Schools teach solar energy and simple machines with small things that pupils build and keep. A supplier of classroom kits needs a solar-powered toy car that arrives as loose pieces, sold by the box. A pupil of eight or older should build it in one lesson with a small screwdriver and hand pressure against a table. One supervised soldering iron is available. A missing or broken piece spoils a lesson, so the kit should have few loose small pieces and few different ones.

The car runs straight from sunlight, without a battery, and stops in shade. It runs straight ahead on smooth, level floors indoors and on dry, smooth ground outdoors. The pupils should see how the motion reaches the wheels. Between lessons the cars stand in trays on a sunny sill. They get leaned on, and they run into table legs or get kicked from the side.

The maker is a teaching-kit firm. It has metal, wood, plastics and rubber shops in house or under contract, from single samples to long runs, and buys catalogue components.

| Item | Target or limit |
|---|---|
| Volume | 50,000 kits a year |
| Tray compartment, wires included | 120 x 80 x 35 mm |
| Mass, built | 35 g at most |
| Electrical rating in full sun | 1 V, 0.08 W |
| Speed in full sun, level floor | at least 0.8 m/s |
| Clearance over door strips | at least 3 mm |
| Hand leaning on the solar panel | 50 N, nothing breaks |
| Side knock on any wheel | 30 N, car still drives |
| Temperature on the sill | up to 50 °C |
| Toy safety | EN 71-1, not for children under three |

The designer's answer:

**1. What 0.08 W can push**

The power is the tightest limit. Two solar cells of 25 x 11.2 mm catch about 0.56 W in full sun, so 0.08 W asks for 14% efficiency, which ordinary silicon gives. Two cells in series give the 1 V. I buy them as one epoxy-coated panel of 30 x 25 mm. It is the only supply, so shade stops the car.

A small brushed motor that starts on little current gives about 0.04 mN m at 4,000 rpm, and 0.10 mN m at stall. These are estimates to be tested. They make drag and mass matter more than strength, except for the hand and the side knock.

**2. One gear stage**

- Direct drive: a 30 mm wheel would have to run at 6.3 m/s to let the motor reach 4,000 rpm. At stall it would push with 0.10 / 15 = 0.007 N, and bearing drag alone can take half of that.
- Two stages of 5.5:1 would give 0.21 m/s, which is too slow.
- One stage, 8 teeth to 44, gives 727 rpm at the axle and 1.14 m/s.

At 85% mesh efficiency the axle gets 0.04 x 5.5 x 0.85 = 0.19 mN m running and 0.47 at stall. At a friction of 0.2 the bearings take about 0.2 x 0.255 N x 1 mm = 0.05 mN m. The rest pushes with about 0.009 N, or 3.5% of the car's weight, for rolling drag.

The gears are white acetal, which runs dry. With module 0.5 and long teeth the large gear is 23.2 mm across. With 30 mm wheels it clears the floor by 15 - 11.6 = 3.4 mm; 29 mm wheels would leave 2.9.

**3. A flat plate with everything in view**

The chassis is a tinted, see-through polycarbonate plate, 61 x 30 x 2 mm, with the panel and motor on top and the axles below. The gear runs beside its left edge. The 50 mm wheelbase suits the deck: panel, gap and motor take 40.4 mm, and the inner screw heads leave 41.3.

Axle bearings moulded under the plate would save pieces, but their holes lie across the mould's opening direction and need side cores. I use four identical steel brackets instead. Their feet have tapped necks, so the kit has no nuts to lose.

The plate has a 29 x 10 mm window under the panel. It saves 0.7 g and leaves two rails 10 mm wide. A 50 N hand, spread evenly over the panel's pad, bends them with 466 N mm. Over 13.3 mm³ that is 35 MPa, against about 60 where polycarbonate yields.

**4. Plain axles, fixed by pushing**

Both wheels of a pair are fast on one 2 mm rod, which helps to keep the car straight. The hand puts about 15 N on each front wheel, 14.65 mm outside its bracket: 222 N mm / 0.785 mm³ = 283 MPa. Soft steel would stay bent, so the rod is hard-drawn C45 wire.

Knurls or shoulders would need more work on the wire and would fix positions that the builder can set. Wheels and gear grip by bores of 1.95 mm, but only over 1.6 and 1.2 mm; the rest of each bore slides and keeps the piece square. A full-length grip would be too hard for a child to push. With 3 µm of nickel on the wire, the interference runs from 0.011 to 0.106 mm. The estimated push is 14 to 92 N, and even 14 N of grip at 1 mm radius carries 14 mN m, thirty times the stall torque.

The wheels are black ABS without tyres. Running needs a friction of about 0.0125 / 0.13 = 0.1 on the rear pair, so rubber is not needed.

**5. End play and the side knock**

The builder pushes the last collars on against a 0.5 mm card, which takes up every length error. Three corners have short HDPE collars. At the left rear, the gear's hub fills the space between bracket and wheel, so a knock there passes straight through.

A collar can slip under a hard knock, but only 2.1 mm, to the wheel's hub. The pinion is therefore 5 mm long against the gear's 1.8. With the right rear collar driven fully back and the axle hard over to the left, 0.85 mm of tooth is still in mesh, less 0.1 mm of rotor float and any error in where the builder sets the motor across the car.

**6. The builder sets the gear mesh**

A moulded motor seat would fix the gear centres, but the brackets, holes and axle play all scatter. With foam tape on a flat deck, the builder brings the motor down toward the gear until a strip of paper is held between the teeth, then presses it on. The centres are 13.3 mm, or about 13.25 with the car standing on its axles. Long, slim teeth accept 13.05 to 13.45.

The panel's pad is 1.5 mm thick, so the 0.9 mm leads pass under the panel.

**7. Making**

- Plate, wheels, collars, gear and pinion: injection moulded, with up to 1° of draft where the shape allows. The wheel's gate is on its centre button, because a stub on the tread would be a bump to climb.
- Brackets: 0.8 mm DC01 from a progressive die, pierced, tapped and bent, then tumbled and plated.
- Axles: wire cut and pointed on a header, tumbled, nickel-plated.
- Pads: die-cut from double-sided polyethylene foam tape.
- Bought: motor, panel with two 100 mm leads, eight M2 x 4 screws.

**8. Assembly and service**

1. Screw the four brackets under the plate from above.
2. Push gear and left wheel on the rear axle, then the gear back against the wheel's hub. Push a collar and left wheel on the front axle.
3. Slide both axles in from the left.
4. Stand the car on its left wheels. Push on the right collars against the card, then the right wheels to their stops.
5. Stick down both pads. Push the pinion on the motor shaft to its stop.
6. Set the motor with the paper strip, then stick down the panel.
7. Solder the leads to the motor and lay their loops clear of wheels and gears. If the car runs backward, swap them.

A slipped collar is pushed back by hand. A lifted motor needs a new pad.

**9. Check against the brief**

| Target | Verdict |
|---|---|
| Volume | Met: 4 x 50,000 = 200,000 wheels and as many brackets a year suit tooled mouldings and stampings |
| Tray | Met: 68.4 wide, 30 high; 80 long over the wheels, about 96 with the lead loops |
| Mass 35 g | Met by estimate: 26 g |
| 1 V, 0.08 W | To be tested; the bought panel is rated at 1 V and 80 mA |
| 0.8 m/s | 1.14 calculated; to be tested |
| 3 mm clearance | Met: 3.4 |
| Straight running | Not shown: 0.1 mm of play each way in the screw holes can skew each axle by 0.2 / 30.7, which turns the car on a radius of 50 / 0.013 = 3,800 mm. The holes must fit closer or the brackets be squared; then to be tested, also outdoors |
| 50 N hand | To be tested for panel and foam. Plate and axles hold a centred hand by calculation. A hand at the panel's side loads one rail and one wheel more: all of it on one rail gives 466 / 6.67 = 70 MPa, the limit of acrylic. Polycarbonate yields at its surface from about 60 but folds only at 1.5 x 60 = 90, so at room temperature the rail may stay a little bent but doesn't break. At 50 °C it yields earlier; that must be worked out, and the window narrowed if need be. The front wheel on that side takes about 30 x 40 / 60 = 20 N, which gives 20 x 14.65 / 0.785 = 373 MPa in the axle. A hand at the panel's front corner makes that 45 x 40 / 60 = 30 N and 560 MPa, and the wire's yield strength isn't specified yet |
| 30 N knock | To be tested: a collar may slip, but the gears stay in mesh if the motor was set within 0.75 mm of its place across the car, for which the plate needs a mark that isn't in the model yet; a knock at the tread also bends the axle, with 30 x 15 / 0.785 = 573 MPa, which the wire must be ordered to withstand |
| 50 °C | To be tested, mainly tape and collars |
| EN 71-1 | To be tested |
| Hand assembly | To be tested with pupils, who handle 28 pieces of 12 kinds |

Weak spots that stay open:

- The loosest new collar holds an estimated 27 N, and polyethylene loses about half its grip with age, so a tighter bore must be tried.
- The motor depends on foam tape; if that creeps on the sill, it needs a clip.
- The ABS hub yields locally at its gripping land, so the first shots need a look for crazing, and a wider bore if it shows.

**10. Splinters and screw tips under a child's hand**

- An acrylic plate would crack at about 100 N, and sooner if the hand leans to one side. Its splinters cut, so the plate is UV-stabilised polycarbonate, which bends instead; it is dearer and about a quarter less stiff, so the panel must be tested on it.
- Screws of 8 mm would be easy to hold, but 4.5 mm of bare tip would stand below each neck. The M2 x 4 screws leave 4 - 2 - 1.5 = 0.5 mm for the safety test to judge, though pupils will find them harder to hold.

design.py (build123d, millimetres) builds the pieces and their assembly, and ends with product, the parts list, where each made piece names the folder of its shop programs. Its other words: bodies: what moves as one, the first standing still; joins: how the copies of a body hold; joints: a tree, each at 0 in the pose drawn; couples: gears, screws, belts and cables; rolls: how it runs on the floor; cables: drawn only; order: each copy with the way it comes from, and how far; show: about six seconds of the product at work; along: threaded on before the wire is fixed; yearly: how many are made in a year; spec: the ratings, loads, sizes and flows of such a product; drives: what moves each axis; tolerances: datums, sizes and fits that matter, by piece.

FILE: design.py
"""Solar toy car kit a plate on two axles, one solar panel, one motor and one gear stage. The front is +y."""
from math import acos, cos, degrees, pi, radians, sin, sqrt, tan

from build123d import *


DRAFT, LEAD_IN = 1.0, 0.3  # on the mouldings

# Axles: plain rod, on which wheels, gear and collars are pushed by hand
WHEELBASE = 50.0
AXLE_D, AXLE_L, AXLE_CHAMFER = 2.0, 60.0, 0.3
GRIP_D, GRIP_L = AXLE_D - 0.05, 1.6  # wheels and gear are tight on this short land only
ACETAL_GRIP_L = 1.2  # the land is shorter in the gear and the pinion, which are stiffer
GUIDE_PLAY, GUIDE_STEP = 0.04, 0.2  # the rest of their bores slides, and keeps them square
GUIDE_D = AXLE_D + GUIDE_PLAY
AXLE_BAND, BORE_BAND = [-0.015, 0.015], [-0.035, 0.03]  # limits of the wire before plating, and of every bore that grips
COLLAR_BORE = AXLE_D - 0.08  # a harder knock than it holds slides it, as far as the wheel's hub
END_PLAY = 0.5  # set last, with a card between the right collar and its bracket

# Wheel: z = 0 is the middle of the tread, the spoked face looks to +z
WHEEL_D, WHEEL_W = 30.0, 8.4
TREAD_BLOCKS, TREAD_ROWS = 72, 3  # blocks round the wheel, rows on each side of the middle
TREAD_STEP, TREAD_DEPTH, TREAD_GROOVE = 0.2, 0.15, 0.45  # each row lies under the last one's grooves, which crowns the tread
SEAM_W, SEAM_H = 0.3, 0.1  # the wheel runs on this bead round the parting line
RIM_BORE, SHOULDER_W, SHOULDER_R, ROOT_R = 26.8, 0.6, 0.4, 0.5
WEB_T = 1.6
FACE_D, FACE_SINK = 24.4, 0.3
FACE_GROOVE_W, FACE_GROOVE_DEPTH = 0.6, 0.3
SPOKES, SPOKE_W = 6, 2.2
OPENING_IN, OPENING_OUT, OPENING_R, OPENING_BEVEL = 5.0, 10.2, 1.0, 0.3
DIMPLE_D, DIMPLE_PCD = 1.1, 7.6
BUTTON_D = 3.0  # level with the rim; it takes the gate, which on the tread would leave a stub to roll over
HUB_D, HUB_L = 5.2, 9.4  # the length counts from the middle of the tread
HUB_CORE_D = AXLE_D - 2 * AXLE_CHAMFER  # beyond the axle's end
MOUTH_CHAMFER = 0.7  # leads the axle in, and clears the gear's gate scar
FACE_Z = WHEEL_W / 2 - FACE_SINK
FLOOR_Z = FACE_Z - WEB_T
RIB_T = 0.9  # the least wall that ABS fills
RIB_AT_HUB, RIB_KNEE, RIB_AT_RIM = -4.0, (5.5, -1.5), -3.6

# Chassis plate
PLATE_L, PLATE_W, PLATE_T, PLATE_R = 61.0, 30.0, 2.0, 2.0
WINDOW_L, WINDOW_W, WINDOW_R, WINDOW_Y = 29.0, 10.0, 2.0, 4.0
SCREW_SPAN, SCREW_PITCH, SCREW_HOLE = 24.5, 5.0, 2.2
SCREW_LEAD_IN = 0.1  # small, so that the head keeps its bearing face

# Axle bracket: the origin is on top of the foot, between the screws; the upright is at +x
BRACKET_T = 0.8
BRACKET_BEND, BRACKET_W = 0.4, 9.6
FOOT_IN, FOOT_OUT, FOOT_R = 2.5, 3.5, 0.5
UPRIGHT_H, UPRIGHT_SHOULDER, TIP_R = 8.5, 2.0, 1.5
AXLE_DROP, AXLE_HOLE = 3.9, 2.15  # the hole's edge lies two thicknesses from the bend
NECK_H = 0.7  # all that the hole's metal gives: 1.5 of thread, about as much as an M2 nut has

# Screw, ISO 7045 M2 x 4, its head near the standard's low limits; a longer one would leave a bare tip under the car
SCREW_D, SCREW_L, THREAD_PITCH = 2.0, 4.0, 0.4
HEAD_D, HEAD_H, HEAD_RIM, HEAD_TOP_D = 3.7, 1.5, 0.7, 2.4
CROSS_L, CROSS_W, CROSS_DEPTH = 2.3, 0.55, 1.1

# Collar
COLLAR_D, COLLAR_L = 5.0, 2.5

# Gear stage: long, slim teeth, which neither bind nor lose contact at centres from 13.05 to 13.45
MODULE, PRESSURE_ANGLE, ROOT_ROUND = 0.5, 20.0, 0.2
PROFILE_SHIFT = 0.3  # outward on the pinion, inward on the gear
GEAR_TEETH, GEAR_D, GEAR_ROOT_D, GEAR_W = 44, 23.2, 20.4, 1.8
GEAR_HUB_D, THRUST_L = 5.5, 0.3  # the thrust boss keeps the teeth off the bracket
GEAR_HOLES, GEAR_HOLE_D, GEAR_HOLE_PCD = 4, 2.2, 11.0
PINION_TEETH, PINION_D, PINION_ROOT_D, PINION_L = 8, 5.3, 2.7, 5.0
PINION_RELIEF = 0.1  # of each flank below the base circle, for the gear's tips
PINION_DEPTH = PINION_L / 2  # the shaft stops on the floor of a blind bore
GEAR_CENTRES = 13.3  # 13.25 once the car rests on its axle; set by a strip of paper in the mesh as the motor is stuck down

# Motor, K20 size: z = 0 is the can's front face, the shaft points to +z, the flats look along y
MOTOR_D, MOTOR_FLATS, CAN_L, CAN_EDGE_R, CAN_NOSE_R = 8.0, 6.0, 14.0, 0.8, 0.4
CAN_T = 0.3
NOTCH_W, NOTCH_L, STAKE_W, STAKE_L = 2.0, 1.0, 0.4, 0.5
FACE_HOLE_D, FACE_HOLE_SPAN = 1.0, 5.4
PIP_D, PIP_DEPTH, PIP_Z, PIP_ANGLE = 1.0, 0.15, -1.6, 25.0
BUSH_D, BUSH_PROUD = 3.0, 0.7
SHAFT_D, SHAFT_OUT = 1.0, 6.5
PINION_BORE = SHAFT_D - 0.05  # on the land at the bore's floor; pushed on by hand
CAP_T, TAG_SPAN, TAG_W, TAG_T, TAG_OUT = 1.0, 5.0, 1.2, 0.2, 1.5
BUSH_L, BUSH_PLAY, REAR_BUSH_D, REAR_BUSH_L = 1.4, 0.04, 2.4, 1.0
CAP_PLUG_L, CAP_ROOM_D = 2.0, 4.2
MAGNET_BORE, MAGNET_GAP, MAGNET_L, MAGNET_Z = 5.0, 3.0, 8.5, -2.0
STACK_D, STACK_L, STACK_Z, STACK_HUB_D = 4.6, 7.0, -2.75, 1.7
POLES, POLE_W, SHOE_T, SLOT_W = 3, 0.7, 0.35, 0.7
COIL_IN, COIL_OUT, COIL_T = 0.95, 1.7, 0.5
COMMUTATOR_D, COMMUTATOR_L, COMMUTATOR_Z, SEGMENT_GAP = 1.8, 2.6, -10.8, 0.15
BRUSH_T, BRUSH_Z = 0.1, -12.8
WASHER_D, WASHER_T, ROTOR_FLOAT = 1.8, 0.5, 0.1

# Solar panel: z = 0 is the underside of its board
PANEL_L, PANEL_W, BOARD_T, COAT_T = 30.0, 25.0, 1.2, 1.3
COAT_RIM, COAT_SLOPE = 0.3, 3.0
CELLS, CELL_L, CELL_W, CELL_PITCH = 2, 25.0, 11.2, 11.8
CELL_T, GRID_T = 0.2, 0.1
FINGERS, FINGER_W, BUS_W = 5, 0.2, 0.9
SOLDER_L, SOLDER_W, SOLDER_H = 4.5, 1.4, 0.3  # the joint on each cell's bus strip
LAND_W, LAND_T = 2.5, 0.1  # solder lands under the rear corners

# Foam tape
TAPE_R = 0.5
MOTOR_TAPE, MOTOR_TAPE_T = (11.0, 10.0), 1.0
PANEL_TAPE, PANEL_TAPE_T = (20.0, 22.0), 1.5  # thick enough for the leads to pass under the panel

# Places in the car
AXLE_Z = WHEEL_D / 2
FRONT_Y, REAR_Y = WHEELBASE / 2, -WHEELBASE / 2
PLATE_Z = AXLE_Z + AXLE_DROP
DECK_Z = PLATE_Z + PLATE_T
COLLAR_X = SCREW_SPAN / 2 + FOOT_OUT + END_PLAY / 2
WHEEL_X = AXLE_L / 2
GEAR_L = WHEEL_X - HUB_L - COLLAR_X  # the gear's hub reaches to the wheel's
MOTOR_X = -10.5
MOTOR_Z = DECK_Z + MOTOR_TAPE_T + MOTOR_FLATS / 2
MOTOR_Y = REAR_Y + sqrt(GEAR_CENTRES**2 - (MOTOR_Z - AXLE_Z) ** 2)
MESH_ANGLE = degrees(acos((MOTOR_Y - REAR_Y) / GEAR_CENTRES))
# The pinion reaches so far out that the gear stays in mesh if a knock drives the right rear collar up to its wheel's hub
PINION_X = MOTOR_X - SHAFT_OUT + PINION_DEPTH
MOTOR_TAPE_X = MOTOR_X + 8.0
PANEL_Y, PANEL_Z = 5.3, DECK_Z + PANEL_TAPE_T
SCREW_PLACES = [(x, y + dy) for y in (FRONT_Y, REAR_Y) for x in (-SCREW_SPAN / 2, SCREW_SPAN / 2) for dy in (SCREW_PITCH / 2, -SCREW_PITCH / 2)]
LAND_X, LAND_Y = (PANEL_W - LAND_W) / 2, (LAND_W - PANEL_L) / 2

# Leads: from the panel's lands, in two open loops over the right rear corner, to the motor's tags
LEAD_D = 0.9
LEAD_Z = PANEL_Z - LAND_T - LEAD_D / 2
TAG_X = MOTOR_X + CAN_L + CAP_T + TAG_OUT - LEAD_D / 2
PLUS_LEAD = [(LAND_X, PANEL_Y + LAND_Y, LEAD_Z), (16, -11.5, 22), (18, -19, 23), (18, -27.5, 23.5), (16, -37, 24), (12.5, -46.5, 24.5),
             (9.5, -52, 25), (5, -55, 25.5), (1, -51.5, 26), (0, -44, 27), (0, -37, 28), (2, -29, 28.5), (5, -21.5, 28),
             (TAG_X, MOTOR_Y + TAG_SPAN / 2, MOTOR_Z + TAG_W / 2)]
MINUS_LEAD = [(-LAND_X, PANEL_Y + LAND_Y, LEAD_Z), (0, -9, LEAD_Z), (6.5, -10, LEAD_Z), (11, -11.5, 22.5), (14, -15, 23.5), (14, -18.5, 24),
              (11, -21.5, 24.5), (6.5, -24.5, 24.5), (2, -29.5, 24.5), (-0.5, -35, 24.5), (-0.5, -41, 24.5), (2, -45, 25), (6, -46.5, 25.5),
              (11, -43.5, 26), (14, -38.5, 26), (13.5, -31.5, 26), (11, -25, 26.5), (TAG_X, MOTOR_Y - TAG_SPAN / 2, MOTOR_Z)]

ON_BASE = (Align.CENTER, Align.CENTER, Align.MIN)
HANGING = (Align.CENTER, Align.CENTER, Align.MAX)
SLOPE = tan(radians(DRAFT))


def polar(r, angle):
    return (r * cos(angle), r * sin(angle))


def toothed(teeth, tip_d, root_d, shift, relief=0.0):
    """The outline of an involute spur gear, with round roots and a tooth on +x."""
    alpha, pitch_r = radians(PRESSURE_ANGLE), MODULE * teeth / 2
    base_r, root_r, tip_r = pitch_r * cos(alpha), root_d / 2, tip_d / 2
    foot_r = root_r + ROOT_ROUND
    start_r = max(base_r, foot_r)

    def half_angle(r):
        a = acos(min(base_r / r, 1))
        return (pi / 2 + 2 * shift * tan(alpha)) / teeth + tan(alpha) - alpha - (tan(a) - a)

    radii = [start_r + (tip_r - start_r) * (k / 4) ** 1.5 for k in range(5)]
    foot, step = half_angle(start_r) - relief / foot_r, 2 * pi / teeth
    with BuildSketch(mode=Mode.PRIVATE) as outline:
        with BuildLine():
            for at in (k * step for k in range(teeth)):
                for side in (-1, 1):
                    Spline([polar(r, at + side * half_angle(r)) for r in radii])
                    if foot_r < start_r:
                        Line(polar(foot_r, at + side * foot), polar(start_r, at + side * half_angle(start_r)))
                ThreePointArc([polar(tip_r, at + side * half_angle(tip_r)) for side in (-1, 0, 1)])
                ThreePointArc(polar(foot_r, at + foot), polar(root_r, at + step / 2), polar(foot_r, at + step - foot))
        make_face()
    return outline.sketch


def flatted(inset=0.0):
    """The motor's section: a circle with two flats."""
    with BuildSketch(mode=Mode.PRIVATE) as section:
        Circle(MOTOR_D / 2 - inset)
        Rectangle(2 * MOTOR_D, MOTOR_FLATS - 2 * inset, mode=Mode.INTERSECT)
        fillet(section.vertices().filter_by(lambda v: abs(v.Y) > SHAFT_D), CAN_EDGE_R - inset)
    return section.sketch


def circles(part, diameter):
    """A part's circular edges of that diameter."""
    return part.edges().filter_by(GeomType.CIRCLE).filter_by(lambda e: abs(e.radius - diameter / 2) < 1e-4)


def make_plate():
    with BuildPart() as plate:
        with BuildSketch():
            RectangleRounded(PLATE_W, PLATE_L, PLATE_R)
            with Locations((0, WINDOW_Y)):
                RectangleRounded(WINDOW_W, WINDOW_L, WINDOW_R, mode=Mode.SUBTRACT)
        extrude(amount=PLATE_T, taper=DRAFT)
        with Locations([(x, y, PLATE_T) for x, y in SCREW_PLACES]):
            CounterSinkHole(SCREW_HOLE / 2, SCREW_HOLE / 2 + SCREW_LEAD_IN, counter_sink_angle=90)
    return plate.part


def upright_outline():
    """The +y half of the bracket's upright below the bend, as (y, z): a flank that runs into a round tip."""
    top, tip = -BRACKET_T - BRACKET_BEND, Vector(0, TIP_R - UPRIGHT_H)
    shoulder = Vector(BRACKET_W / 2, -UPRIGHT_SHOULDER) - tip
    touch = tip + shoulder.normalized().rotate(Axis.Z, -degrees(acos(TIP_R / shoulder.length))) * TIP_R
    return [(BRACKET_W / 2, top), (BRACKET_W / 2, -UPRIGHT_SHOULDER), (touch.X, touch.Y), (0, -UPRIGHT_H)]


def make_bracket():
    outer_r = BRACKET_BEND + BRACKET_T
    flank = upright_outline()
    other = [(-y, z) for y, z in flank]
    with BuildPart() as bracket:
        # Foot
        with BuildSketch() as foot:
            with Locations((-FOOT_IN, 0)):
                Rectangle(FOOT_IN + FOOT_OUT - outer_r, BRACKET_W, align=(Align.MIN, Align.CENTER))
            fillet(foot.vertices().group_by(Axis.X)[0], FOOT_R)
        extrude(amount=-BRACKET_T)
        # Bend
        with BuildSketch(Plane.XZ):
            with Locations((FOOT_OUT - outer_r, -outer_r)):
                Circle(outer_r)
                Circle(BRACKET_BEND, mode=Mode.SUBTRACT)
                Rectangle(outer_r, outer_r, align=Align.MIN, mode=Mode.INTERSECT)
        extrude(amount=BRACKET_W / 2, both=True)
        # Upright, with the axle's bearing hole
        with BuildSketch(Plane.YZ.offset(FOOT_OUT)):
            with BuildLine():
                Polyline(other[2], other[1], other[0], *flank[:3])
                ThreePointArc(flank[2], flank[3], other[2])
            make_face()
            with Locations((0, -AXLE_DROP)):
                Circle(AXLE_HOLE / 2, mode=Mode.SUBTRACT)
        extrude(amount=-BRACKET_T)
        # Necks, tapped M2
        with GridLocations(0, SCREW_PITCH, 1, 2):
            Cylinder((SCREW_D + BRACKET_T) / 2, BRACKET_T + NECK_H, align=HANGING)
            Hole(SCREW_D / 2)
    return bracket.part


def make_screw():
    with BuildPart() as screw:
        with BuildSketch(Plane.XZ):
            with BuildLine():
                point = THREAD_PITCH * 0.6
                Polyline((HEAD_TOP_D / 2, HEAD_H), (0, HEAD_H), (0, -SCREW_L), (SCREW_D / 2 - point, -SCREW_L),
                         (SCREW_D / 2, point - SCREW_L), (SCREW_D / 2, 0), (HEAD_D / 2, 0), (HEAD_D / 2, HEAD_RIM))
                TangentArc((HEAD_D / 2, HEAD_RIM), (HEAD_TOP_D / 2, HEAD_H), tangent=(0, 1))
            make_face()
        revolve(axis=Axis.Z)
        # Cross recess
        for plane in (Plane.XZ, Plane.YZ):
            with BuildSketch(plane):
                with Locations((0, HEAD_H)):
                    Trapezoid(CROSS_L, CROSS_DEPTH, 55, rotation=180, align=(Align.CENTER, Align.MIN))
            extrude(amount=CROSS_W / 2, both=True, mode=Mode.SUBTRACT)
    return screw.part


def make_axle():
    with BuildPart() as axle:
        Cylinder(AXLE_D / 2, AXLE_L)
        chamfer(axle.edges().filter_by(GeomType.CIRCLE), AXLE_CHAMFER)
    return axle.part


def make_collar():
    with BuildPart() as collar:
        with BuildSketch():
            Circle(COLLAR_D / 2)
        extrude(amount=COLLAR_L, taper=DRAFT)
        Hole(COLLAR_BORE / 2)
        chamfer(circles(collar, COLLAR_BORE), LEAD_IN)
    return collar.part


def make_wheel():
    half = WHEEL_W / 2
    row_w = (half - SHOULDER_W - SEAM_W / 2) / TREAD_ROWS
    crown_r = WHEEL_D / 2 - SEAM_H
    rows = [(crown_r - row * TREAD_STEP, SEAM_W / 2 + row * row_w) for row in range(TREAD_ROWS)]
    tyre_r = crown_r - TREAD_ROWS * TREAD_STEP
    steps = [point for r, z in rows for point in ((r, z), (r - row_w * SLOPE, z + row_w))]
    tread = [(WHEEL_D / 2, SEAM_W / 2), *steps, (tyre_r, half - SHOULDER_W), (tyre_r, half)]
    rim_r = RIM_BORE / 2 - (half + FLOOR_Z) * SLOPE
    hub_r = HUB_D / 2 + (HUB_L + FLOOR_Z) * SLOPE
    seat_z, grip_z = (GRIP_D - HUB_CORE_D) / 2, AXLE_CHAMFER + GRIP_L
    mouth_r = GUIDE_D / 2 + (HUB_L - MOUTH_CHAMFER - grip_z) * SLOPE / 2
    with BuildPart() as wheel:
        # Cup with its seam, stepped tread, sunk face and button, and the hub; the axle's chamfer stops on the cone in the bore
        with BuildSketch(Plane.XZ) as cup:
            Polygon((0, FLOOR_Z), (HUB_CORE_D / 2 - FLOOR_Z * SLOPE, FLOOR_Z), (HUB_CORE_D / 2, 0), (GRIP_D / 2, -seat_z),
                    (GRIP_D / 2, -grip_z), (GUIDE_D / 2, -grip_z - GUIDE_STEP), (mouth_r, MOUTH_CHAMFER - HUB_L), (mouth_r + MOUTH_CHAMFER, -HUB_L),
                    (HUB_D / 2, -HUB_L), (hub_r, FLOOR_Z), (rim_r, FLOOR_Z), (RIM_BORE / 2, -half), *[(r, -z) for r, z in tread[::-1]], *tread,
                    (FACE_D / 2, half), (FACE_D / 2, FACE_Z), (BUTTON_D / 2, FACE_Z), (BUTTON_D / 2, half), (0, half), align=None)
            for corner, radius in (((hub_r, FLOOR_Z), ROOT_R), ((rim_r, FLOOR_Z), ROOT_R), ((tyre_r, half), SHOULDER_R)):
                fillet(cup.vertices().sort_by_distance((*corner, 0))[0], radius)
        revolve(axis=Axis.Z)
        # A rib behind each spoke
        with BuildPart(mode=Mode.PRIVATE) as rib:
            with BuildSketch(Plane.XY.offset(FLOOR_Z)):
                with Locations((AXLE_D, 0)):
                    Rectangle(RIM_BORE / 2 + TREAD_DEPTH - AXLE_D, RIB_T + HUB_L * SLOPE, align=(Align.MIN, Align.CENTER))
            extrude(amount=-half - FLOOR_Z, taper=DRAFT / 2)
            with BuildSketch(Plane.XZ):
                Polygon((AXLE_D, -HUB_L), (WHEEL_D / 2, -HUB_L), (WHEEL_D / 2, RIB_AT_RIM), (RIM_BORE / 2, RIB_AT_RIM),
                        RIB_KNEE, (AXLE_D, RIB_AT_HUB), align=None)
            extrude(amount=RIB_T, both=True, mode=Mode.SUBTRACT)
        with PolarLocations(0, SPOKES):
            add(rib.part)
        # Two ring grooves and six dimples in the face
        with BuildSketch(Plane.XY.offset(FACE_Z)):
            Circle(FACE_D / 2)
            Circle(FACE_D / 2 - FACE_GROOVE_W, mode=Mode.SUBTRACT)
            Circle(BUTTON_D / 2 + FACE_GROOVE_W)
            Circle(BUTTON_D / 2, mode=Mode.SUBTRACT)
            with PolarLocations(DIMPLE_PCD / 2, SPOKES, start_angle=180 / SPOKES):
                Circle(DIMPLE_D / 2)
        extrude(amount=-FACE_GROOVE_DEPTH, mode=Mode.SUBTRACT)
        # Openings between the spokes
        with BuildSketch(Plane.XY.offset(FACE_Z)) as openings:
            Circle(OPENING_OUT)
            RegularPolygon(OPENING_IN, SPOKES, major_radius=False, mode=Mode.SUBTRACT)
            with PolarLocations(OPENING_OUT, SPOKES):
                Rectangle(2 * OPENING_OUT, SPOKE_W, mode=Mode.SUBTRACT)
            fillet(openings.vertices(), OPENING_R)
        extrude(amount=-WEB_T, taper=DRAFT, mode=Mode.SUBTRACT)
        rims = wheel.edges().filter_by_position(Axis.Z, FACE_Z, FACE_Z)
        chamfer([e for e in rims if OPENING_IN - OPENING_BEVEL < Vector((e @ 0.5).X, (e @ 0.5).Y).length < OPENING_OUT + OPENING_BEVEL], OPENING_BEVEL)
        # Tread grooves, each row half a pitch on from its neighbour
        with BuildPart(mode=Mode.PRIVATE) as groove:
            with BuildSketch(Plane.XY.offset(row_w)):
                with Locations((-row_w * SLOPE, 0)):
                    Rectangle(2 * TREAD_DEPTH, TREAD_GROOVE, align=(Align.MIN, Align.CENTER))
            extrude(amount=-row_w, taper=DRAFT)
        with PolarLocations(0, TREAD_BLOCKS):
            with Locations([Rot(0, 0, (row + side + 1) % 2 * 180 / TREAD_BLOCKS) * Rot(180 * side, 0, 0) * Pos(r - TREAD_DEPTH, 0, z)
                            for side in (0, 1) for row, (r, z) in enumerate(rows)]):
                add(groove.part, mode=Mode.SUBTRACT)
    return wheel.part


def make_spur_gear():
    with BuildPart() as gear:
        with BuildSketch(Plane.XY.offset(THRUST_L)):
            add(toothed(GEAR_TEETH, GEAR_D, GEAR_ROOT_D, -PROFILE_SHIFT))
            with PolarLocations(GEAR_HOLE_PCD / 2, GEAR_HOLES):
                Circle(GEAR_HOLE_D / 2, mode=Mode.SUBTRACT)
        extrude(amount=GEAR_W)
        with BuildSketch(Plane.XY.offset(THRUST_L)) as hub:
            Circle(GEAR_HUB_D / 2)
        extrude(hub.sketch, amount=GEAR_L - THRUST_L, taper=DRAFT)
        extrude(hub.sketch, amount=-THRUST_L, taper=DRAFT)
        fillet(circles(gear, GEAR_HUB_D - 2 * GEAR_W * SLOPE), ROOT_R)
        # The axle enters at the thrust boss, and is gripped at the hub's end
        with BuildSketch(Plane.XZ) as bore:
            Polygon((0, 0), (GUIDE_D / 2 + LEAD_IN, 0), (GUIDE_D / 2, LEAD_IN), (GUIDE_D / 2, GEAR_L - ACETAL_GRIP_L - GUIDE_STEP),
                    (GRIP_D / 2, GEAR_L - ACETAL_GRIP_L), (GRIP_D / 2, GEAR_L), (0, GEAR_L), align=None)
        revolve(bore.sketch, axis=Axis.Z, mode=Mode.SUBTRACT)
    return gear.part


def make_pinion():
    guide_r, grip_z = (SHAFT_D + GUIDE_PLAY) / 2, PINION_DEPTH - ACETAL_GRIP_L
    with BuildPart() as pinion:
        with BuildSketch():
            add(toothed(PINION_TEETH, PINION_D, PINION_ROOT_D, PROFILE_SHIFT, PINION_RELIEF))
        extrude(amount=PINION_L)
        # The shaft slides in, and is gripped at the bore's floor
        with BuildSketch(Plane.XZ) as bore:
            Polygon((0, 0), (guide_r + LEAD_IN, 0), (guide_r, LEAD_IN), (guide_r, grip_z - GUIDE_STEP),
                    (PINION_BORE / 2, grip_z), (PINION_BORE / 2, PINION_DEPTH), (0, PINION_DEPTH), align=None)
        revolve(bore.sketch, axis=Axis.Z, mode=Mode.SUBTRACT)
    return pinion.part


def tape(size, thickness):
    with BuildPart() as pad:
        with BuildSketch():
            RectangleRounded(*size, TAPE_R)
        extrude(amount=thickness)
    return pad.part


def make_motor_tape():
    return tape(MOTOR_TAPE, MOTOR_TAPE_T)


def make_panel_tape():
    return tape(PANEL_TAPE, PANEL_TAPE_T)


# The bought motor

def make_motor_can():
    with BuildPart() as can:
        extrude(flatted(), amount=-CAN_L)
        fillet(can.edges().group_by(Axis.Z)[-1], CAN_NOSE_R)
        with BuildSketch(Plane.XY.offset(-CAN_T)):
            add(flatted(CAN_T))
        extrude(amount=-CAN_L, mode=Mode.SUBTRACT)
        Hole(BUSH_D / 2)
        with GridLocations(FACE_HOLE_SPAN, 0, 2, 1):
            Cylinder(FACE_HOLE_D / 2, CAN_T, align=HANGING, mode=Mode.SUBTRACT)
        # Notches for the end cap's lugs, each with two slits beside its staked tab
        with Locations((0, 0, -CAN_L)):
            Box(NOTCH_W, MOTOR_D, NOTCH_L, align=ON_BASE, mode=Mode.SUBTRACT)
            with GridLocations(NOTCH_W - STAKE_W, 0, 2, 1):
                Box(STAKE_W, MOTOR_D, NOTCH_L + STAKE_L, align=ON_BASE, mode=Mode.SUBTRACT)
        # Dents of the pips that stop the magnets
        for angle in (PIP_ANGLE, -PIP_ANGLE, 180 + PIP_ANGLE, 180 - PIP_ANGLE):
            way = polar(1, radians(angle))
            with Locations(Plane((*polar(MOTOR_D / 2 - PIP_DEPTH, radians(angle)), PIP_Z), z_dir=way)):
                Cone(PIP_D / 4, PIP_D / 2, PIP_DEPTH, align=ON_BASE, mode=Mode.SUBTRACT)
    return can.part


def sleeve(outside, bore, length):
    with BuildPart() as ring:
        with BuildSketch():
            Circle(outside / 2)
            Circle(bore / 2, mode=Mode.SUBTRACT)
        extrude(amount=-length)
    return ring.part


def make_motor_front_bush():
    return sleeve(BUSH_D, SHAFT_D + BUSH_PLAY, BUSH_L)


def make_motor_rear_bush():
    return sleeve(REAR_BUSH_D, SHAFT_D + BUSH_PLAY, REAR_BUSH_L)


def make_motor_washer():
    return sleeve(WASHER_D, SHAFT_D, WASHER_T)


def make_motor_magnet():
    with BuildPart() as magnet:
        with BuildSketch(Plane.XY.offset(MAGNET_Z)):
            add(flatted(CAN_T))
            Circle(MAGNET_BORE / 2, mode=Mode.SUBTRACT)
            with Locations((MAGNET_GAP / 2, 0)):
                Rectangle(MOTOR_D, MOTOR_D, align=(Align.MIN, Align.CENTER), mode=Mode.INTERSECT)
        extrude(amount=-MAGNET_L)
    return magnet.part


def make_motor_brush():
    """A spring leaf on the commutator, in one with its solder tag."""
    with BuildPart() as brush:
        with Locations((TAG_SPAN / 2, 0, BRUSH_Z + TAG_W / 2)):
            Box(TAG_T, TAG_W, CAN_L + CAP_T + TAG_OUT + BRUSH_Z + TAG_W / 2, align=HANGING)
        with BuildSketch(Plane.XY.offset(BRUSH_Z)):
            reach = COMMUTATOR_D / 2
            Polygon((TAG_SPAN / 2, TAG_W / 2), (reach, reach + BRUSH_T), (-reach / 2, reach + BRUSH_T), (-reach / 2, reach),
                    (reach, reach), (TAG_SPAN / 2, TAG_W / 2 - BRUSH_T), align=None)
        extrude(amount=TAG_W / 3, both=True)
    return brush.part


def make_motor_end_cap():
    brush = make_motor_brush()
    with BuildPart() as cap:
        with BuildSketch(Plane.XY.offset(-CAN_L)):
            add(flatted())
        extrude(amount=-CAP_T)
        chamfer(cap.edges().group_by(Axis.Z)[0], LEAD_IN)
        with BuildSketch(Plane.XY.offset(-CAN_L)):
            add(flatted(CAN_T))
        extrude(amount=CAP_PLUG_L)
        with Locations((0, 0, -CAN_L)):
            Box(NOTCH_W, MOTOR_FLATS, NOTCH_L, align=ON_BASE)
            Cylinder(CAP_ROOM_D / 2, CAP_PLUG_L, align=ON_BASE, mode=Mode.SUBTRACT)
            Cylinder(REAR_BUSH_D / 2, REAR_BUSH_L, align=HANGING, mode=Mode.SUBTRACT)
        with PolarLocations(0, 2):
            add(brush, mode=Mode.SUBTRACT)
    return cap.part


def make_motor_shaft():
    with BuildPart() as shaft:
        with Locations((0, 0, SHAFT_OUT)):
            Cylinder(SHAFT_D / 2, SHAFT_OUT + CAN_L + REAR_BUSH_L - ROTOR_FLOAT, align=HANGING)
        chamfer(shaft.edges().filter_by(GeomType.CIRCLE), SHAFT_D / 8)
    return shaft.part


def make_motor_armature():
    with BuildPart() as stack:
        with BuildSketch(Plane.XY.offset(STACK_Z)):
            Circle(STACK_D / 2)
            Circle(STACK_D / 2 - SHOE_T, mode=Mode.SUBTRACT)
            with PolarLocations(STACK_D / 2, POLES, start_angle=180 / POLES):
                Rectangle(STACK_HUB_D, SLOT_W, mode=Mode.SUBTRACT)
            with PolarLocations(0, POLES):
                Rectangle((STACK_D - SHOE_T) / 2, POLE_W, align=(Align.MIN, Align.CENTER))
            Circle(STACK_HUB_D / 2)
            Circle(SHAFT_D / 2, mode=Mode.SUBTRACT)
        extrude(amount=-STACK_L)
    return stack.part


def make_motor_coil():
    with BuildPart() as coil:
        with BuildSketch(Plane.YZ.offset(COIL_IN)):
            with Locations((0, STACK_Z - STACK_L / 2)):
                RectangleRounded(POLE_W + 2 * COIL_T, STACK_L + 2 * COIL_T, COIL_T)
                Rectangle(POLE_W, STACK_L, mode=Mode.SUBTRACT)
        extrude(amount=COIL_OUT - COIL_IN)
    return coil.part


def make_motor_commutator():
    with BuildPart() as commutator:
        with BuildSketch(Plane.XY.offset(COMMUTATOR_Z)):
            Circle(COMMUTATOR_D / 2)
            Circle(SHAFT_D / 2, mode=Mode.SUBTRACT)
            with PolarLocations(COMMUTATOR_D / 2, POLES):
                Rectangle(2 * SEGMENT_GAP, SEGMENT_GAP, mode=Mode.SUBTRACT)
        extrude(amount=-COMMUTATOR_L)
    return commutator.part


# The bought solar panel

def make_panel_board():
    with BuildPart() as board:
        Box(PANEL_W, PANEL_L, BOARD_T, align=ON_BASE)
    return board.part


def make_panel_land():
    with BuildPart() as land:
        Box(LAND_W, LAND_W, LAND_T, align=HANGING)
    return land.part


def make_panel_cell():
    with BuildPart() as cell:
        with Locations((0, 0, BOARD_T)):
            Box(CELL_W, CELL_L, CELL_T, align=ON_BASE)
    return cell.part


def make_panel_grid():
    """A cell's front contact: fingers, joined by a thin line in front and a tinned bus strip behind, with its solder joint."""
    with BuildPart() as grid:
        with BuildSketch(Plane.XY.offset(BOARD_T + CELL_T)):
            with GridLocations(CELL_PITCH / FINGERS, 0, FINGERS, 1):
                Rectangle(FINGER_W, CELL_L)
            with Locations((0, (CELL_L - FINGER_W) / 2)):
                Rectangle(CELL_W, FINGER_W)
            with Locations((0, (BUS_W - CELL_L) / 2)):
                Rectangle(CELL_W, BUS_W)
        extrude(amount=GRID_T)
        with BuildSketch(Plane.XY.offset(BOARD_T + CELL_T)):
            with Locations((0, (SOLDER_W - CELL_L) / 2 + FINGER_W)):
                SlotOverall(SOLDER_L, SOLDER_W)
        extrude(amount=SOLDER_H)
    return grid.part


def make_panel_coat():
    """Poured epoxy, domed toward all four edges."""
    cell, grid = make_panel_cell(), make_panel_grid()
    with BuildPart() as coat:
        for plane, across, mode in ((Plane.XZ, PANEL_W / 2, Mode.ADD), (Plane.YZ, PANEL_L / 2, Mode.INTERSECT)):
            with BuildSketch(plane):
                with BuildLine():
                    rim, crown = (across, BOARD_T + COAT_RIM), (across - COAT_SLOPE, BOARD_T + COAT_T)
                    Polyline(rim, (across, BOARD_T), (0, BOARD_T))
                    Line((0, BOARD_T + COAT_T), crown)
                    TangentArc(crown, rim, tangent=(1, 0))
                    mirror(about=Plane.YZ)
                make_face()
            extrude(amount=PANEL_L, both=True, mode=mode)
        with GridLocations(CELL_PITCH, 0, CELLS, 1):
            add(cell, mode=Mode.SUBTRACT)
            add(grid, mode=Mode.SUBTRACT)
    return coat.part


def across(x, y, z, side, turn=0.0):
    """A place on a cross axis: the piece's +z looks to that side of the car, its +x to the front, then turned up."""
    return Plane((x, y, z), x_dir=(0, *polar(1, radians(turn))), z_dir=(side, 0, 0)).location


def lead(points):
    """A black lead through the points, heading at each from the point before to the point after."""
    ways = [(Vector(b) - Vector(a)).normalized() for a, b in zip(points[:1] + points, points[1:] + points[-1:])]
    return {"d": LEAD_D, "finish": "black plastic", "through": [["chassis", list(p), list(way)] for p, way in zip(points, ways)]}


if __name__ == "__main__":
    bracket, screw, axle, collar, wheel = make_bracket(), make_screw(), make_axle(), make_collar(), make_wheel()
    magnet, brush, coil, washer = make_motor_magnet(), make_motor_brush(), make_motor_coil(), make_motor_washer()
    cell, grid, land = make_panel_cell(), make_panel_grid(), make_panel_land()
    corners = [(side, y) for y in (FRONT_Y, REAR_Y) for side in (-1, 1)]
    motor = across(MOTOR_X, MOTOR_Y, MOTOR_Z, -1)
    panel = Pos(0, PANEL_Y, PANEL_Z)
    assembly = Compound(children=[
        Pos(0, 0, PLATE_Z) * make_plate(),  # Plate-1
        *[Pos(side * SCREW_SPAN / 2, y, PLATE_Z) * Rot(0, 0, 90 - 90 * side) * bracket for side, y in corners],  # Bracket
        *[Pos(x, y, DECK_Z) * screw for x, y in SCREW_PLACES],  # Screw
        *[across(0, y, AXLE_Z, 1) * axle for y in (FRONT_Y, REAR_Y)],  # Axle
        *[across(side * COLLAR_X, y, AXLE_Z, side) * collar for side, y in corners if (side, y) != (-1, REAR_Y)],  # Collar
        *[across(side * WHEEL_X, y, AXLE_Z, side) * wheel for side, y in corners],  # Wheel
        across(-COLLAR_X, REAR_Y, AXLE_Z, -1, MESH_ANGLE + 180 / GEAR_TEETH) * make_spur_gear(),  # Spur gear-1
        across(PINION_X, MOTOR_Y, MOTOR_Z, -1, MESH_ANGLE) * make_pinion(),  # Pinion-1
        Pos(MOTOR_TAPE_X, MOTOR_Y, DECK_Z) * make_motor_tape(),  # Motor tape-1
        motor * make_motor_can(),  # Motor can-1
        motor * make_motor_end_cap(),  # Motor end cap-1
        motor * Pos(0, 0, BUSH_PROUD) * make_motor_front_bush(),  # Motor front bush-1
        motor * Pos(0, 0, -CAN_L) * make_motor_rear_bush(),  # Motor rear bush-1
        *[motor * Rot(0, 0, turn) * magnet for turn in (0, 180)],  # Motor magnet
        *[motor * Rot(0, 0, turn) * brush for turn in (0, 180)],  # Motor brush
        motor * make_motor_shaft(),  # Motor shaft-1
        motor * make_motor_armature(),  # Motor armature-1
        *[motor * Rot(0, 0, k * 360 / POLES) * coil for k in range(POLES)],  # Motor coil
        motor * make_motor_commutator(),  # Motor commutator-1
        *[motor * Pos(0, 0, z) * washer for z in (BUSH_PROUD - BUSH_L - ROTOR_FLOAT, COMMUTATOR_Z - COMMUTATOR_L)],  # Motor washer
        Pos(0, PANEL_Y, DECK_Z) * make_panel_tape(),  # Panel tape-1
        panel * make_panel_board(),  # Panel board-1
        *[panel * Pos(side * LAND_X, LAND_Y) * land for side in (-1, 1)],  # Panel land
        *[panel * Pos(side * CELL_PITCH / 2, 0) * cell for side in (-1, 1)],  # Panel cell
        *[panel * Pos(side * CELL_PITCH / 2, 0) * grid for side in (-1, 1)],  # Panel grid
        panel * make_panel_coat(),  # Panel coat-1
    ])

MOTOR = "DC motor K20, 1 V 0.08 W, 4000 rpm, low starting current"
PANEL = "epoxy solar panel 30 x 25, 1 V 80 mA, with two 100 mm leads"
RATIO, MESH_EFFICIENCY = GEAR_TEETH / PINION_TEETH, 0.85
MOTOR_RPM, MOTOR_RATED, MOTOR_STALL = 4000, 0.00004, 0.0001  # N m in full sun, where the panel limits the stall current
AXLE_PEAK = MOTOR_STALL * RATIO * MESH_EFFICIENCY
ROTOR = ["Motor shaft-1", "Motor armature-1", "Motor coil-1", "Motor coil-2", "Motor coil-3", "Motor commutator-1", "Motor washer-1", "Motor washer-2"]
STATOR = ["Motor can-1", "Motor end cap-1", "Motor front bush-1", "Motor rear bush-1", "Motor magnet-1", "Motor magnet-2", "Motor brush-1", "Motor brush-2"]
SOLAR = ["Panel board-1", "Panel land-1", "Panel land-2", "Panel cell-1", "Panel cell-2", "Panel grid-1", "Panel grid-2", "Panel coat-1"]
UP, DOWN, LEFT, RIGHT = [0, 0, 1], [0, 0, -1], [-1, 0, 0], [1, 0, 0]

product = {
    "name": "Solar toy car kit",
    "yearly": 50000,
    "pieces": {
        # UV-stabilised grade
        "Plate": {"folder": "plate", "material": "polycarbonate", "finish": "#1430c8 translucent plastic"},
        "Bracket": {"folder": "bracket", "material": "steel DC01", "finish": "nickel steel",
                    "threads": [{"male": False, "d": SCREW_D, "pitch": THREAD_PITCH, "from": [0, y, 0], "to": [0, y, -BRACKET_T - NECK_H]} for y in (-SCREW_PITCH / 2, SCREW_PITCH / 2)]},
        "Screw": {"bought": "ISO7045 M2x4", "finish": "blackened steel"},
        # Hard-drawn wire, not heat-treated
        "Axle": {"folder": "axle", "material": "steel C45", "finish": "nickel steel"},
        "Collar": {"folder": "collar", "material": "HDPE", "finish": "#e08a28 plastic"},
        "Wheel": {"folder": "wheel", "material": "ABS", "finish": "black plastic"},
        "Spur gear": {"folder": "spur_gear", "material": "acetal (POM)", "finish": "white plastic"},
        "Pinion": {"folder": "pinion", "material": "acetal (POM)", "finish": "white plastic"},
        # Both pads are polyethylene foam tape with adhesive on both sides
        "Motor tape": {"folder": "motor_tape", "material": "foam", "finish": "black foam"},
        "Panel tape": {"folder": "panel_tape", "material": "foam", "finish": "black foam"},
        # The motor and the panel are each bought whole; the masses of their parts are estimates
        "Motor can": {"bought": MOTOR, "material": "steel DC01", "finish": "nickel steel", "grams": 0.85},
        "Motor end cap": {"bought": MOTOR, "material": "PA6", "finish": "#d8d2a8 plastic", "grams": 0.12},
        "Motor front bush": {"bought": MOTOR, "material": "sintered bronze", "finish": "bronze", "grams": 0.06},
        "Motor rear bush": {"bought": MOTOR, "material": "sintered bronze", "finish": "bronze", "grams": 0.03},
        "Motor magnet": {"bought": MOTOR, "material": "ferrite", "finish": "dark grey paint", "grams": 0.3},
        "Motor brush": {"bought": MOTOR, "material": "phosphor bronze", "finish": "copper", "grams": 0.01},
        "Motor shaft": {"bought": MOTOR, "material": "stainless steel 420", "finish": "steel", "grams": 0.13},
        "Motor armature": {"bought": MOTOR, "material": "electrical steel M400-50A", "finish": "steel", "grams": 0.45},
        "Motor coil": {"bought": MOTOR, "material": "copper", "finish": "copper", "grams": 0.06},
        "Motor commutator": {"bought": MOTOR, "material": "copper", "finish": "copper", "grams": 0.03},
        "Motor washer": {"bought": MOTOR, "material": "PET", "finish": "white plastic", "grams": 0.002},
        "Panel board": {"bought": PANEL, "material": "FR4", "finish": "#1c1a18 plastic", "grams": 1.4},
        "Panel land": {"bought": PANEL, "material": "copper", "finish": "copper", "grams": 0.005},
        "Panel cell": {"bought": PANEL, "material": "silicon", "finish": "#14141e plastic", "grams": 0.13},
        "Panel grid": {"bought": PANEL, "material": "silver", "finish": "silver", "grams": 0.02},
        "Panel coat": {"bought": PANEL, "material": "epoxy", "finish": "clear", "grams": 0.9},
    },
    "bodies": {
        "chassis": ["Plate-1"],
        "front wheels": ["Axle-1", "Collar-1", "Collar-2", "Wheel-1", "Wheel-2"],
        "rear wheels": ["Axle-2", "Spur gear-1", "Collar-3", "Wheel-3", "Wheel-4"],
        "rotor": [*ROTOR, "Pinion-1"],
    },
    "joins": [
        *[[copy, "Axle-1", "press"] for copy in ("Collar-1", "Collar-2", "Wheel-1", "Wheel-2")],
        *[[copy, "Axle-2", "press"] for copy in ("Spur gear-1", "Collar-3", "Wheel-3", "Wheel-4")],
        ["Pinion-1", "Motor shaft-1", "press"],
        # No glue is applied: the tape's own adhesive holds
        ["Motor tape-1", "Plate-1", "glue"], ["Motor can-1", "Motor tape-1", "glue"],
        ["Panel tape-1", "Plate-1", "glue"], ["Panel board-1", "Panel tape-1", "glue"],
        # As sold: the lands are the board's own copper, the cells are taped to it, and the coat is poured over them
        *[[copy, "Panel board-1", "glue"] for copy in ("Panel land-1", "Panel land-2", "Panel cell-1", "Panel cell-2", "Panel coat-1")],
    ],
    # The press fits alone carry the drive and keep the wheels on: the wire is close-drawn, and the core pins are ground to suit after the first shots
    "tolerances": {
        "Axle": {"features": [{"at": [AXLE_D / 2, 0, 0], "size": AXLE_BAND}]},
        "Wheel": {"features": [{"at": [GRIP_D / 2, 0, -AXLE_CHAMFER - GRIP_L / 2], "size": BORE_BAND}]},
        "Spur gear": {"features": [{"at": [GRIP_D / 2, 0, GEAR_L - ACETAL_GRIP_L / 2], "size": BORE_BAND}]},
        "Collar": {"features": [{"at": [COLLAR_BORE / 2, 0, COLLAR_L / 2], "size": BORE_BAND}]},
        "Pinion": {"features": [{"at": [PINION_BORE / 2, 0, PINION_DEPTH - ACETAL_GRIP_L / 2], "size": BORE_BAND}]},
    },
    "joints": [
        {"name": "rear axle", "type": "hinge", "on": "chassis", "moves": "rear wheels", "at": [0, REAR_Y, AXLE_Z], "axis": LEFT},
        {"name": "front axle", "type": "hinge", "on": "chassis", "moves": "front wheels", "at": [0, FRONT_Y, AXLE_Z], "axis": LEFT},
        {"name": "motor", "type": "hinge", "on": "chassis", "moves": "rotor", "at": [MOTOR_X, MOTOR_Y, MOTOR_Z], "axis": LEFT},
    ],
    # The pinion drives the gear; the pair is counted from the axle
    "couples": [{"follows": "motor", "drive": "rear axle", "ratio": -RATIO, "between": ["Pinion-1", "Spur gear-1"]}],
    "drives": [{"joint": "rear axle", "by": ["Motor can-1", "Motor shaft-1"], "rated": MOTOR_RATED * RATIO * MESH_EFFICIENCY,
                "peak": AXLE_PEAK, "speed": MOTOR_RPM * 6 / RATIO}],
    "rolls": {"along": [0, 1, 0], "wheels": [["front axle", "Wheel-1"], ["rear axle", "Wheel-3"]], "driven_by": "rear axle"},
    # Supply: one rail, 1 V and 80 mA at most, from the panel's two cells in series. It has no switch or driver: shade stops the car.
    # Motor: plus from the panel's right land to the front tag, minus from the left land to the rear tag; 0.08 mm2 stranded.
    # The leads come on the panel and hang free. They are soldered to the tags last, and swapped if the car runs backward.
    "cables": [lead(PLUS_LEAD), lead(MINUS_LEAD)],
    "order": [
        {"put": ["Plate-1"]},
        {"put": [f"Bracket-{k + 1}" for k in range(4)], "from": DOWN, "travel": 10},
        {"put": [f"Screw-{k + 1}" for k in range(8)], "from": UP, "travel": 12},
        {"group": "front shaft", "steps": [{"put": ["Axle-1"]}, {"put": ["Collar-1"], "from": LEFT, "travel": 20},
                                           {"put": ["Wheel-1"], "from": LEFT, "travel": 15}]},
        {"put": ["@front shaft"], "from": LEFT, "travel": 50},
        # The gear goes on a little too far, the wheel up to its stop, and the gear then back against the wheel's hub
        {"group": "rear shaft", "steps": [{"put": ["Axle-2"]}, {"put": ["Spur gear-1"], "from": LEFT, "travel": 20},
                                          {"put": ["Wheel-3"], "from": LEFT, "travel": 15}]},
        {"put": ["@rear shaft"], "from": LEFT, "travel": 50},
        # With the left wheels flat on the table, the force goes down the axles and leaves the end play as it is set
        {"put": ["Collar-2", "Collar-3"], "from": RIGHT, "travel": 20},
        {"put": ["Wheel-2", "Wheel-4"], "from": RIGHT, "travel": 15},
        {"put": ["Motor tape-1", "Panel tape-1"], "from": UP, "travel": 10},
        {"group": "motor", "steps": [{"put": [*STATOR, *ROTOR]}, {"put": ["Pinion-1"], "from": LEFT, "travel": 8}]},
        {"put": ["@motor"], "from": [0, *polar(1, radians(MESH_ANGLE))], "travel": 20},
        {"put": SOLAR, "from": UP, "travel": 15},
    ],
    "show": [{"move": {"rear axle": 720}, "seconds": 6}],
    # Mass and ratings are estimates. The motor turns back freely, so the gears carry its stall torque; a wheel that is twisted
    # by hand against its mate, or against a held pinion, slips on the axle. A child leans on the panel, and knocks a wheel from the side.
    "spec": {"grams": 26, "size": [80, 68, 30], "volts": 1, "watts": 0.08,
             "loads": [{"joint": "rear axle", "newton_metres": AXLE_PEAK},
                       {"on": "Panel coat-1", "newtons": 50, "way": DOWN},
                       {"on": "Wheel-1", "newtons": 30, "way": RIGHT, "at": [-WHEEL_X - WHEEL_W / 2, FRONT_Y, AXLE_Z]},
                       {"on": "Wheel-4", "newtons": 30, "way": LEFT, "at": [WHEEL_X + WHEEL_W / 2, REAR_Y, AXLE_Z]}]},
}
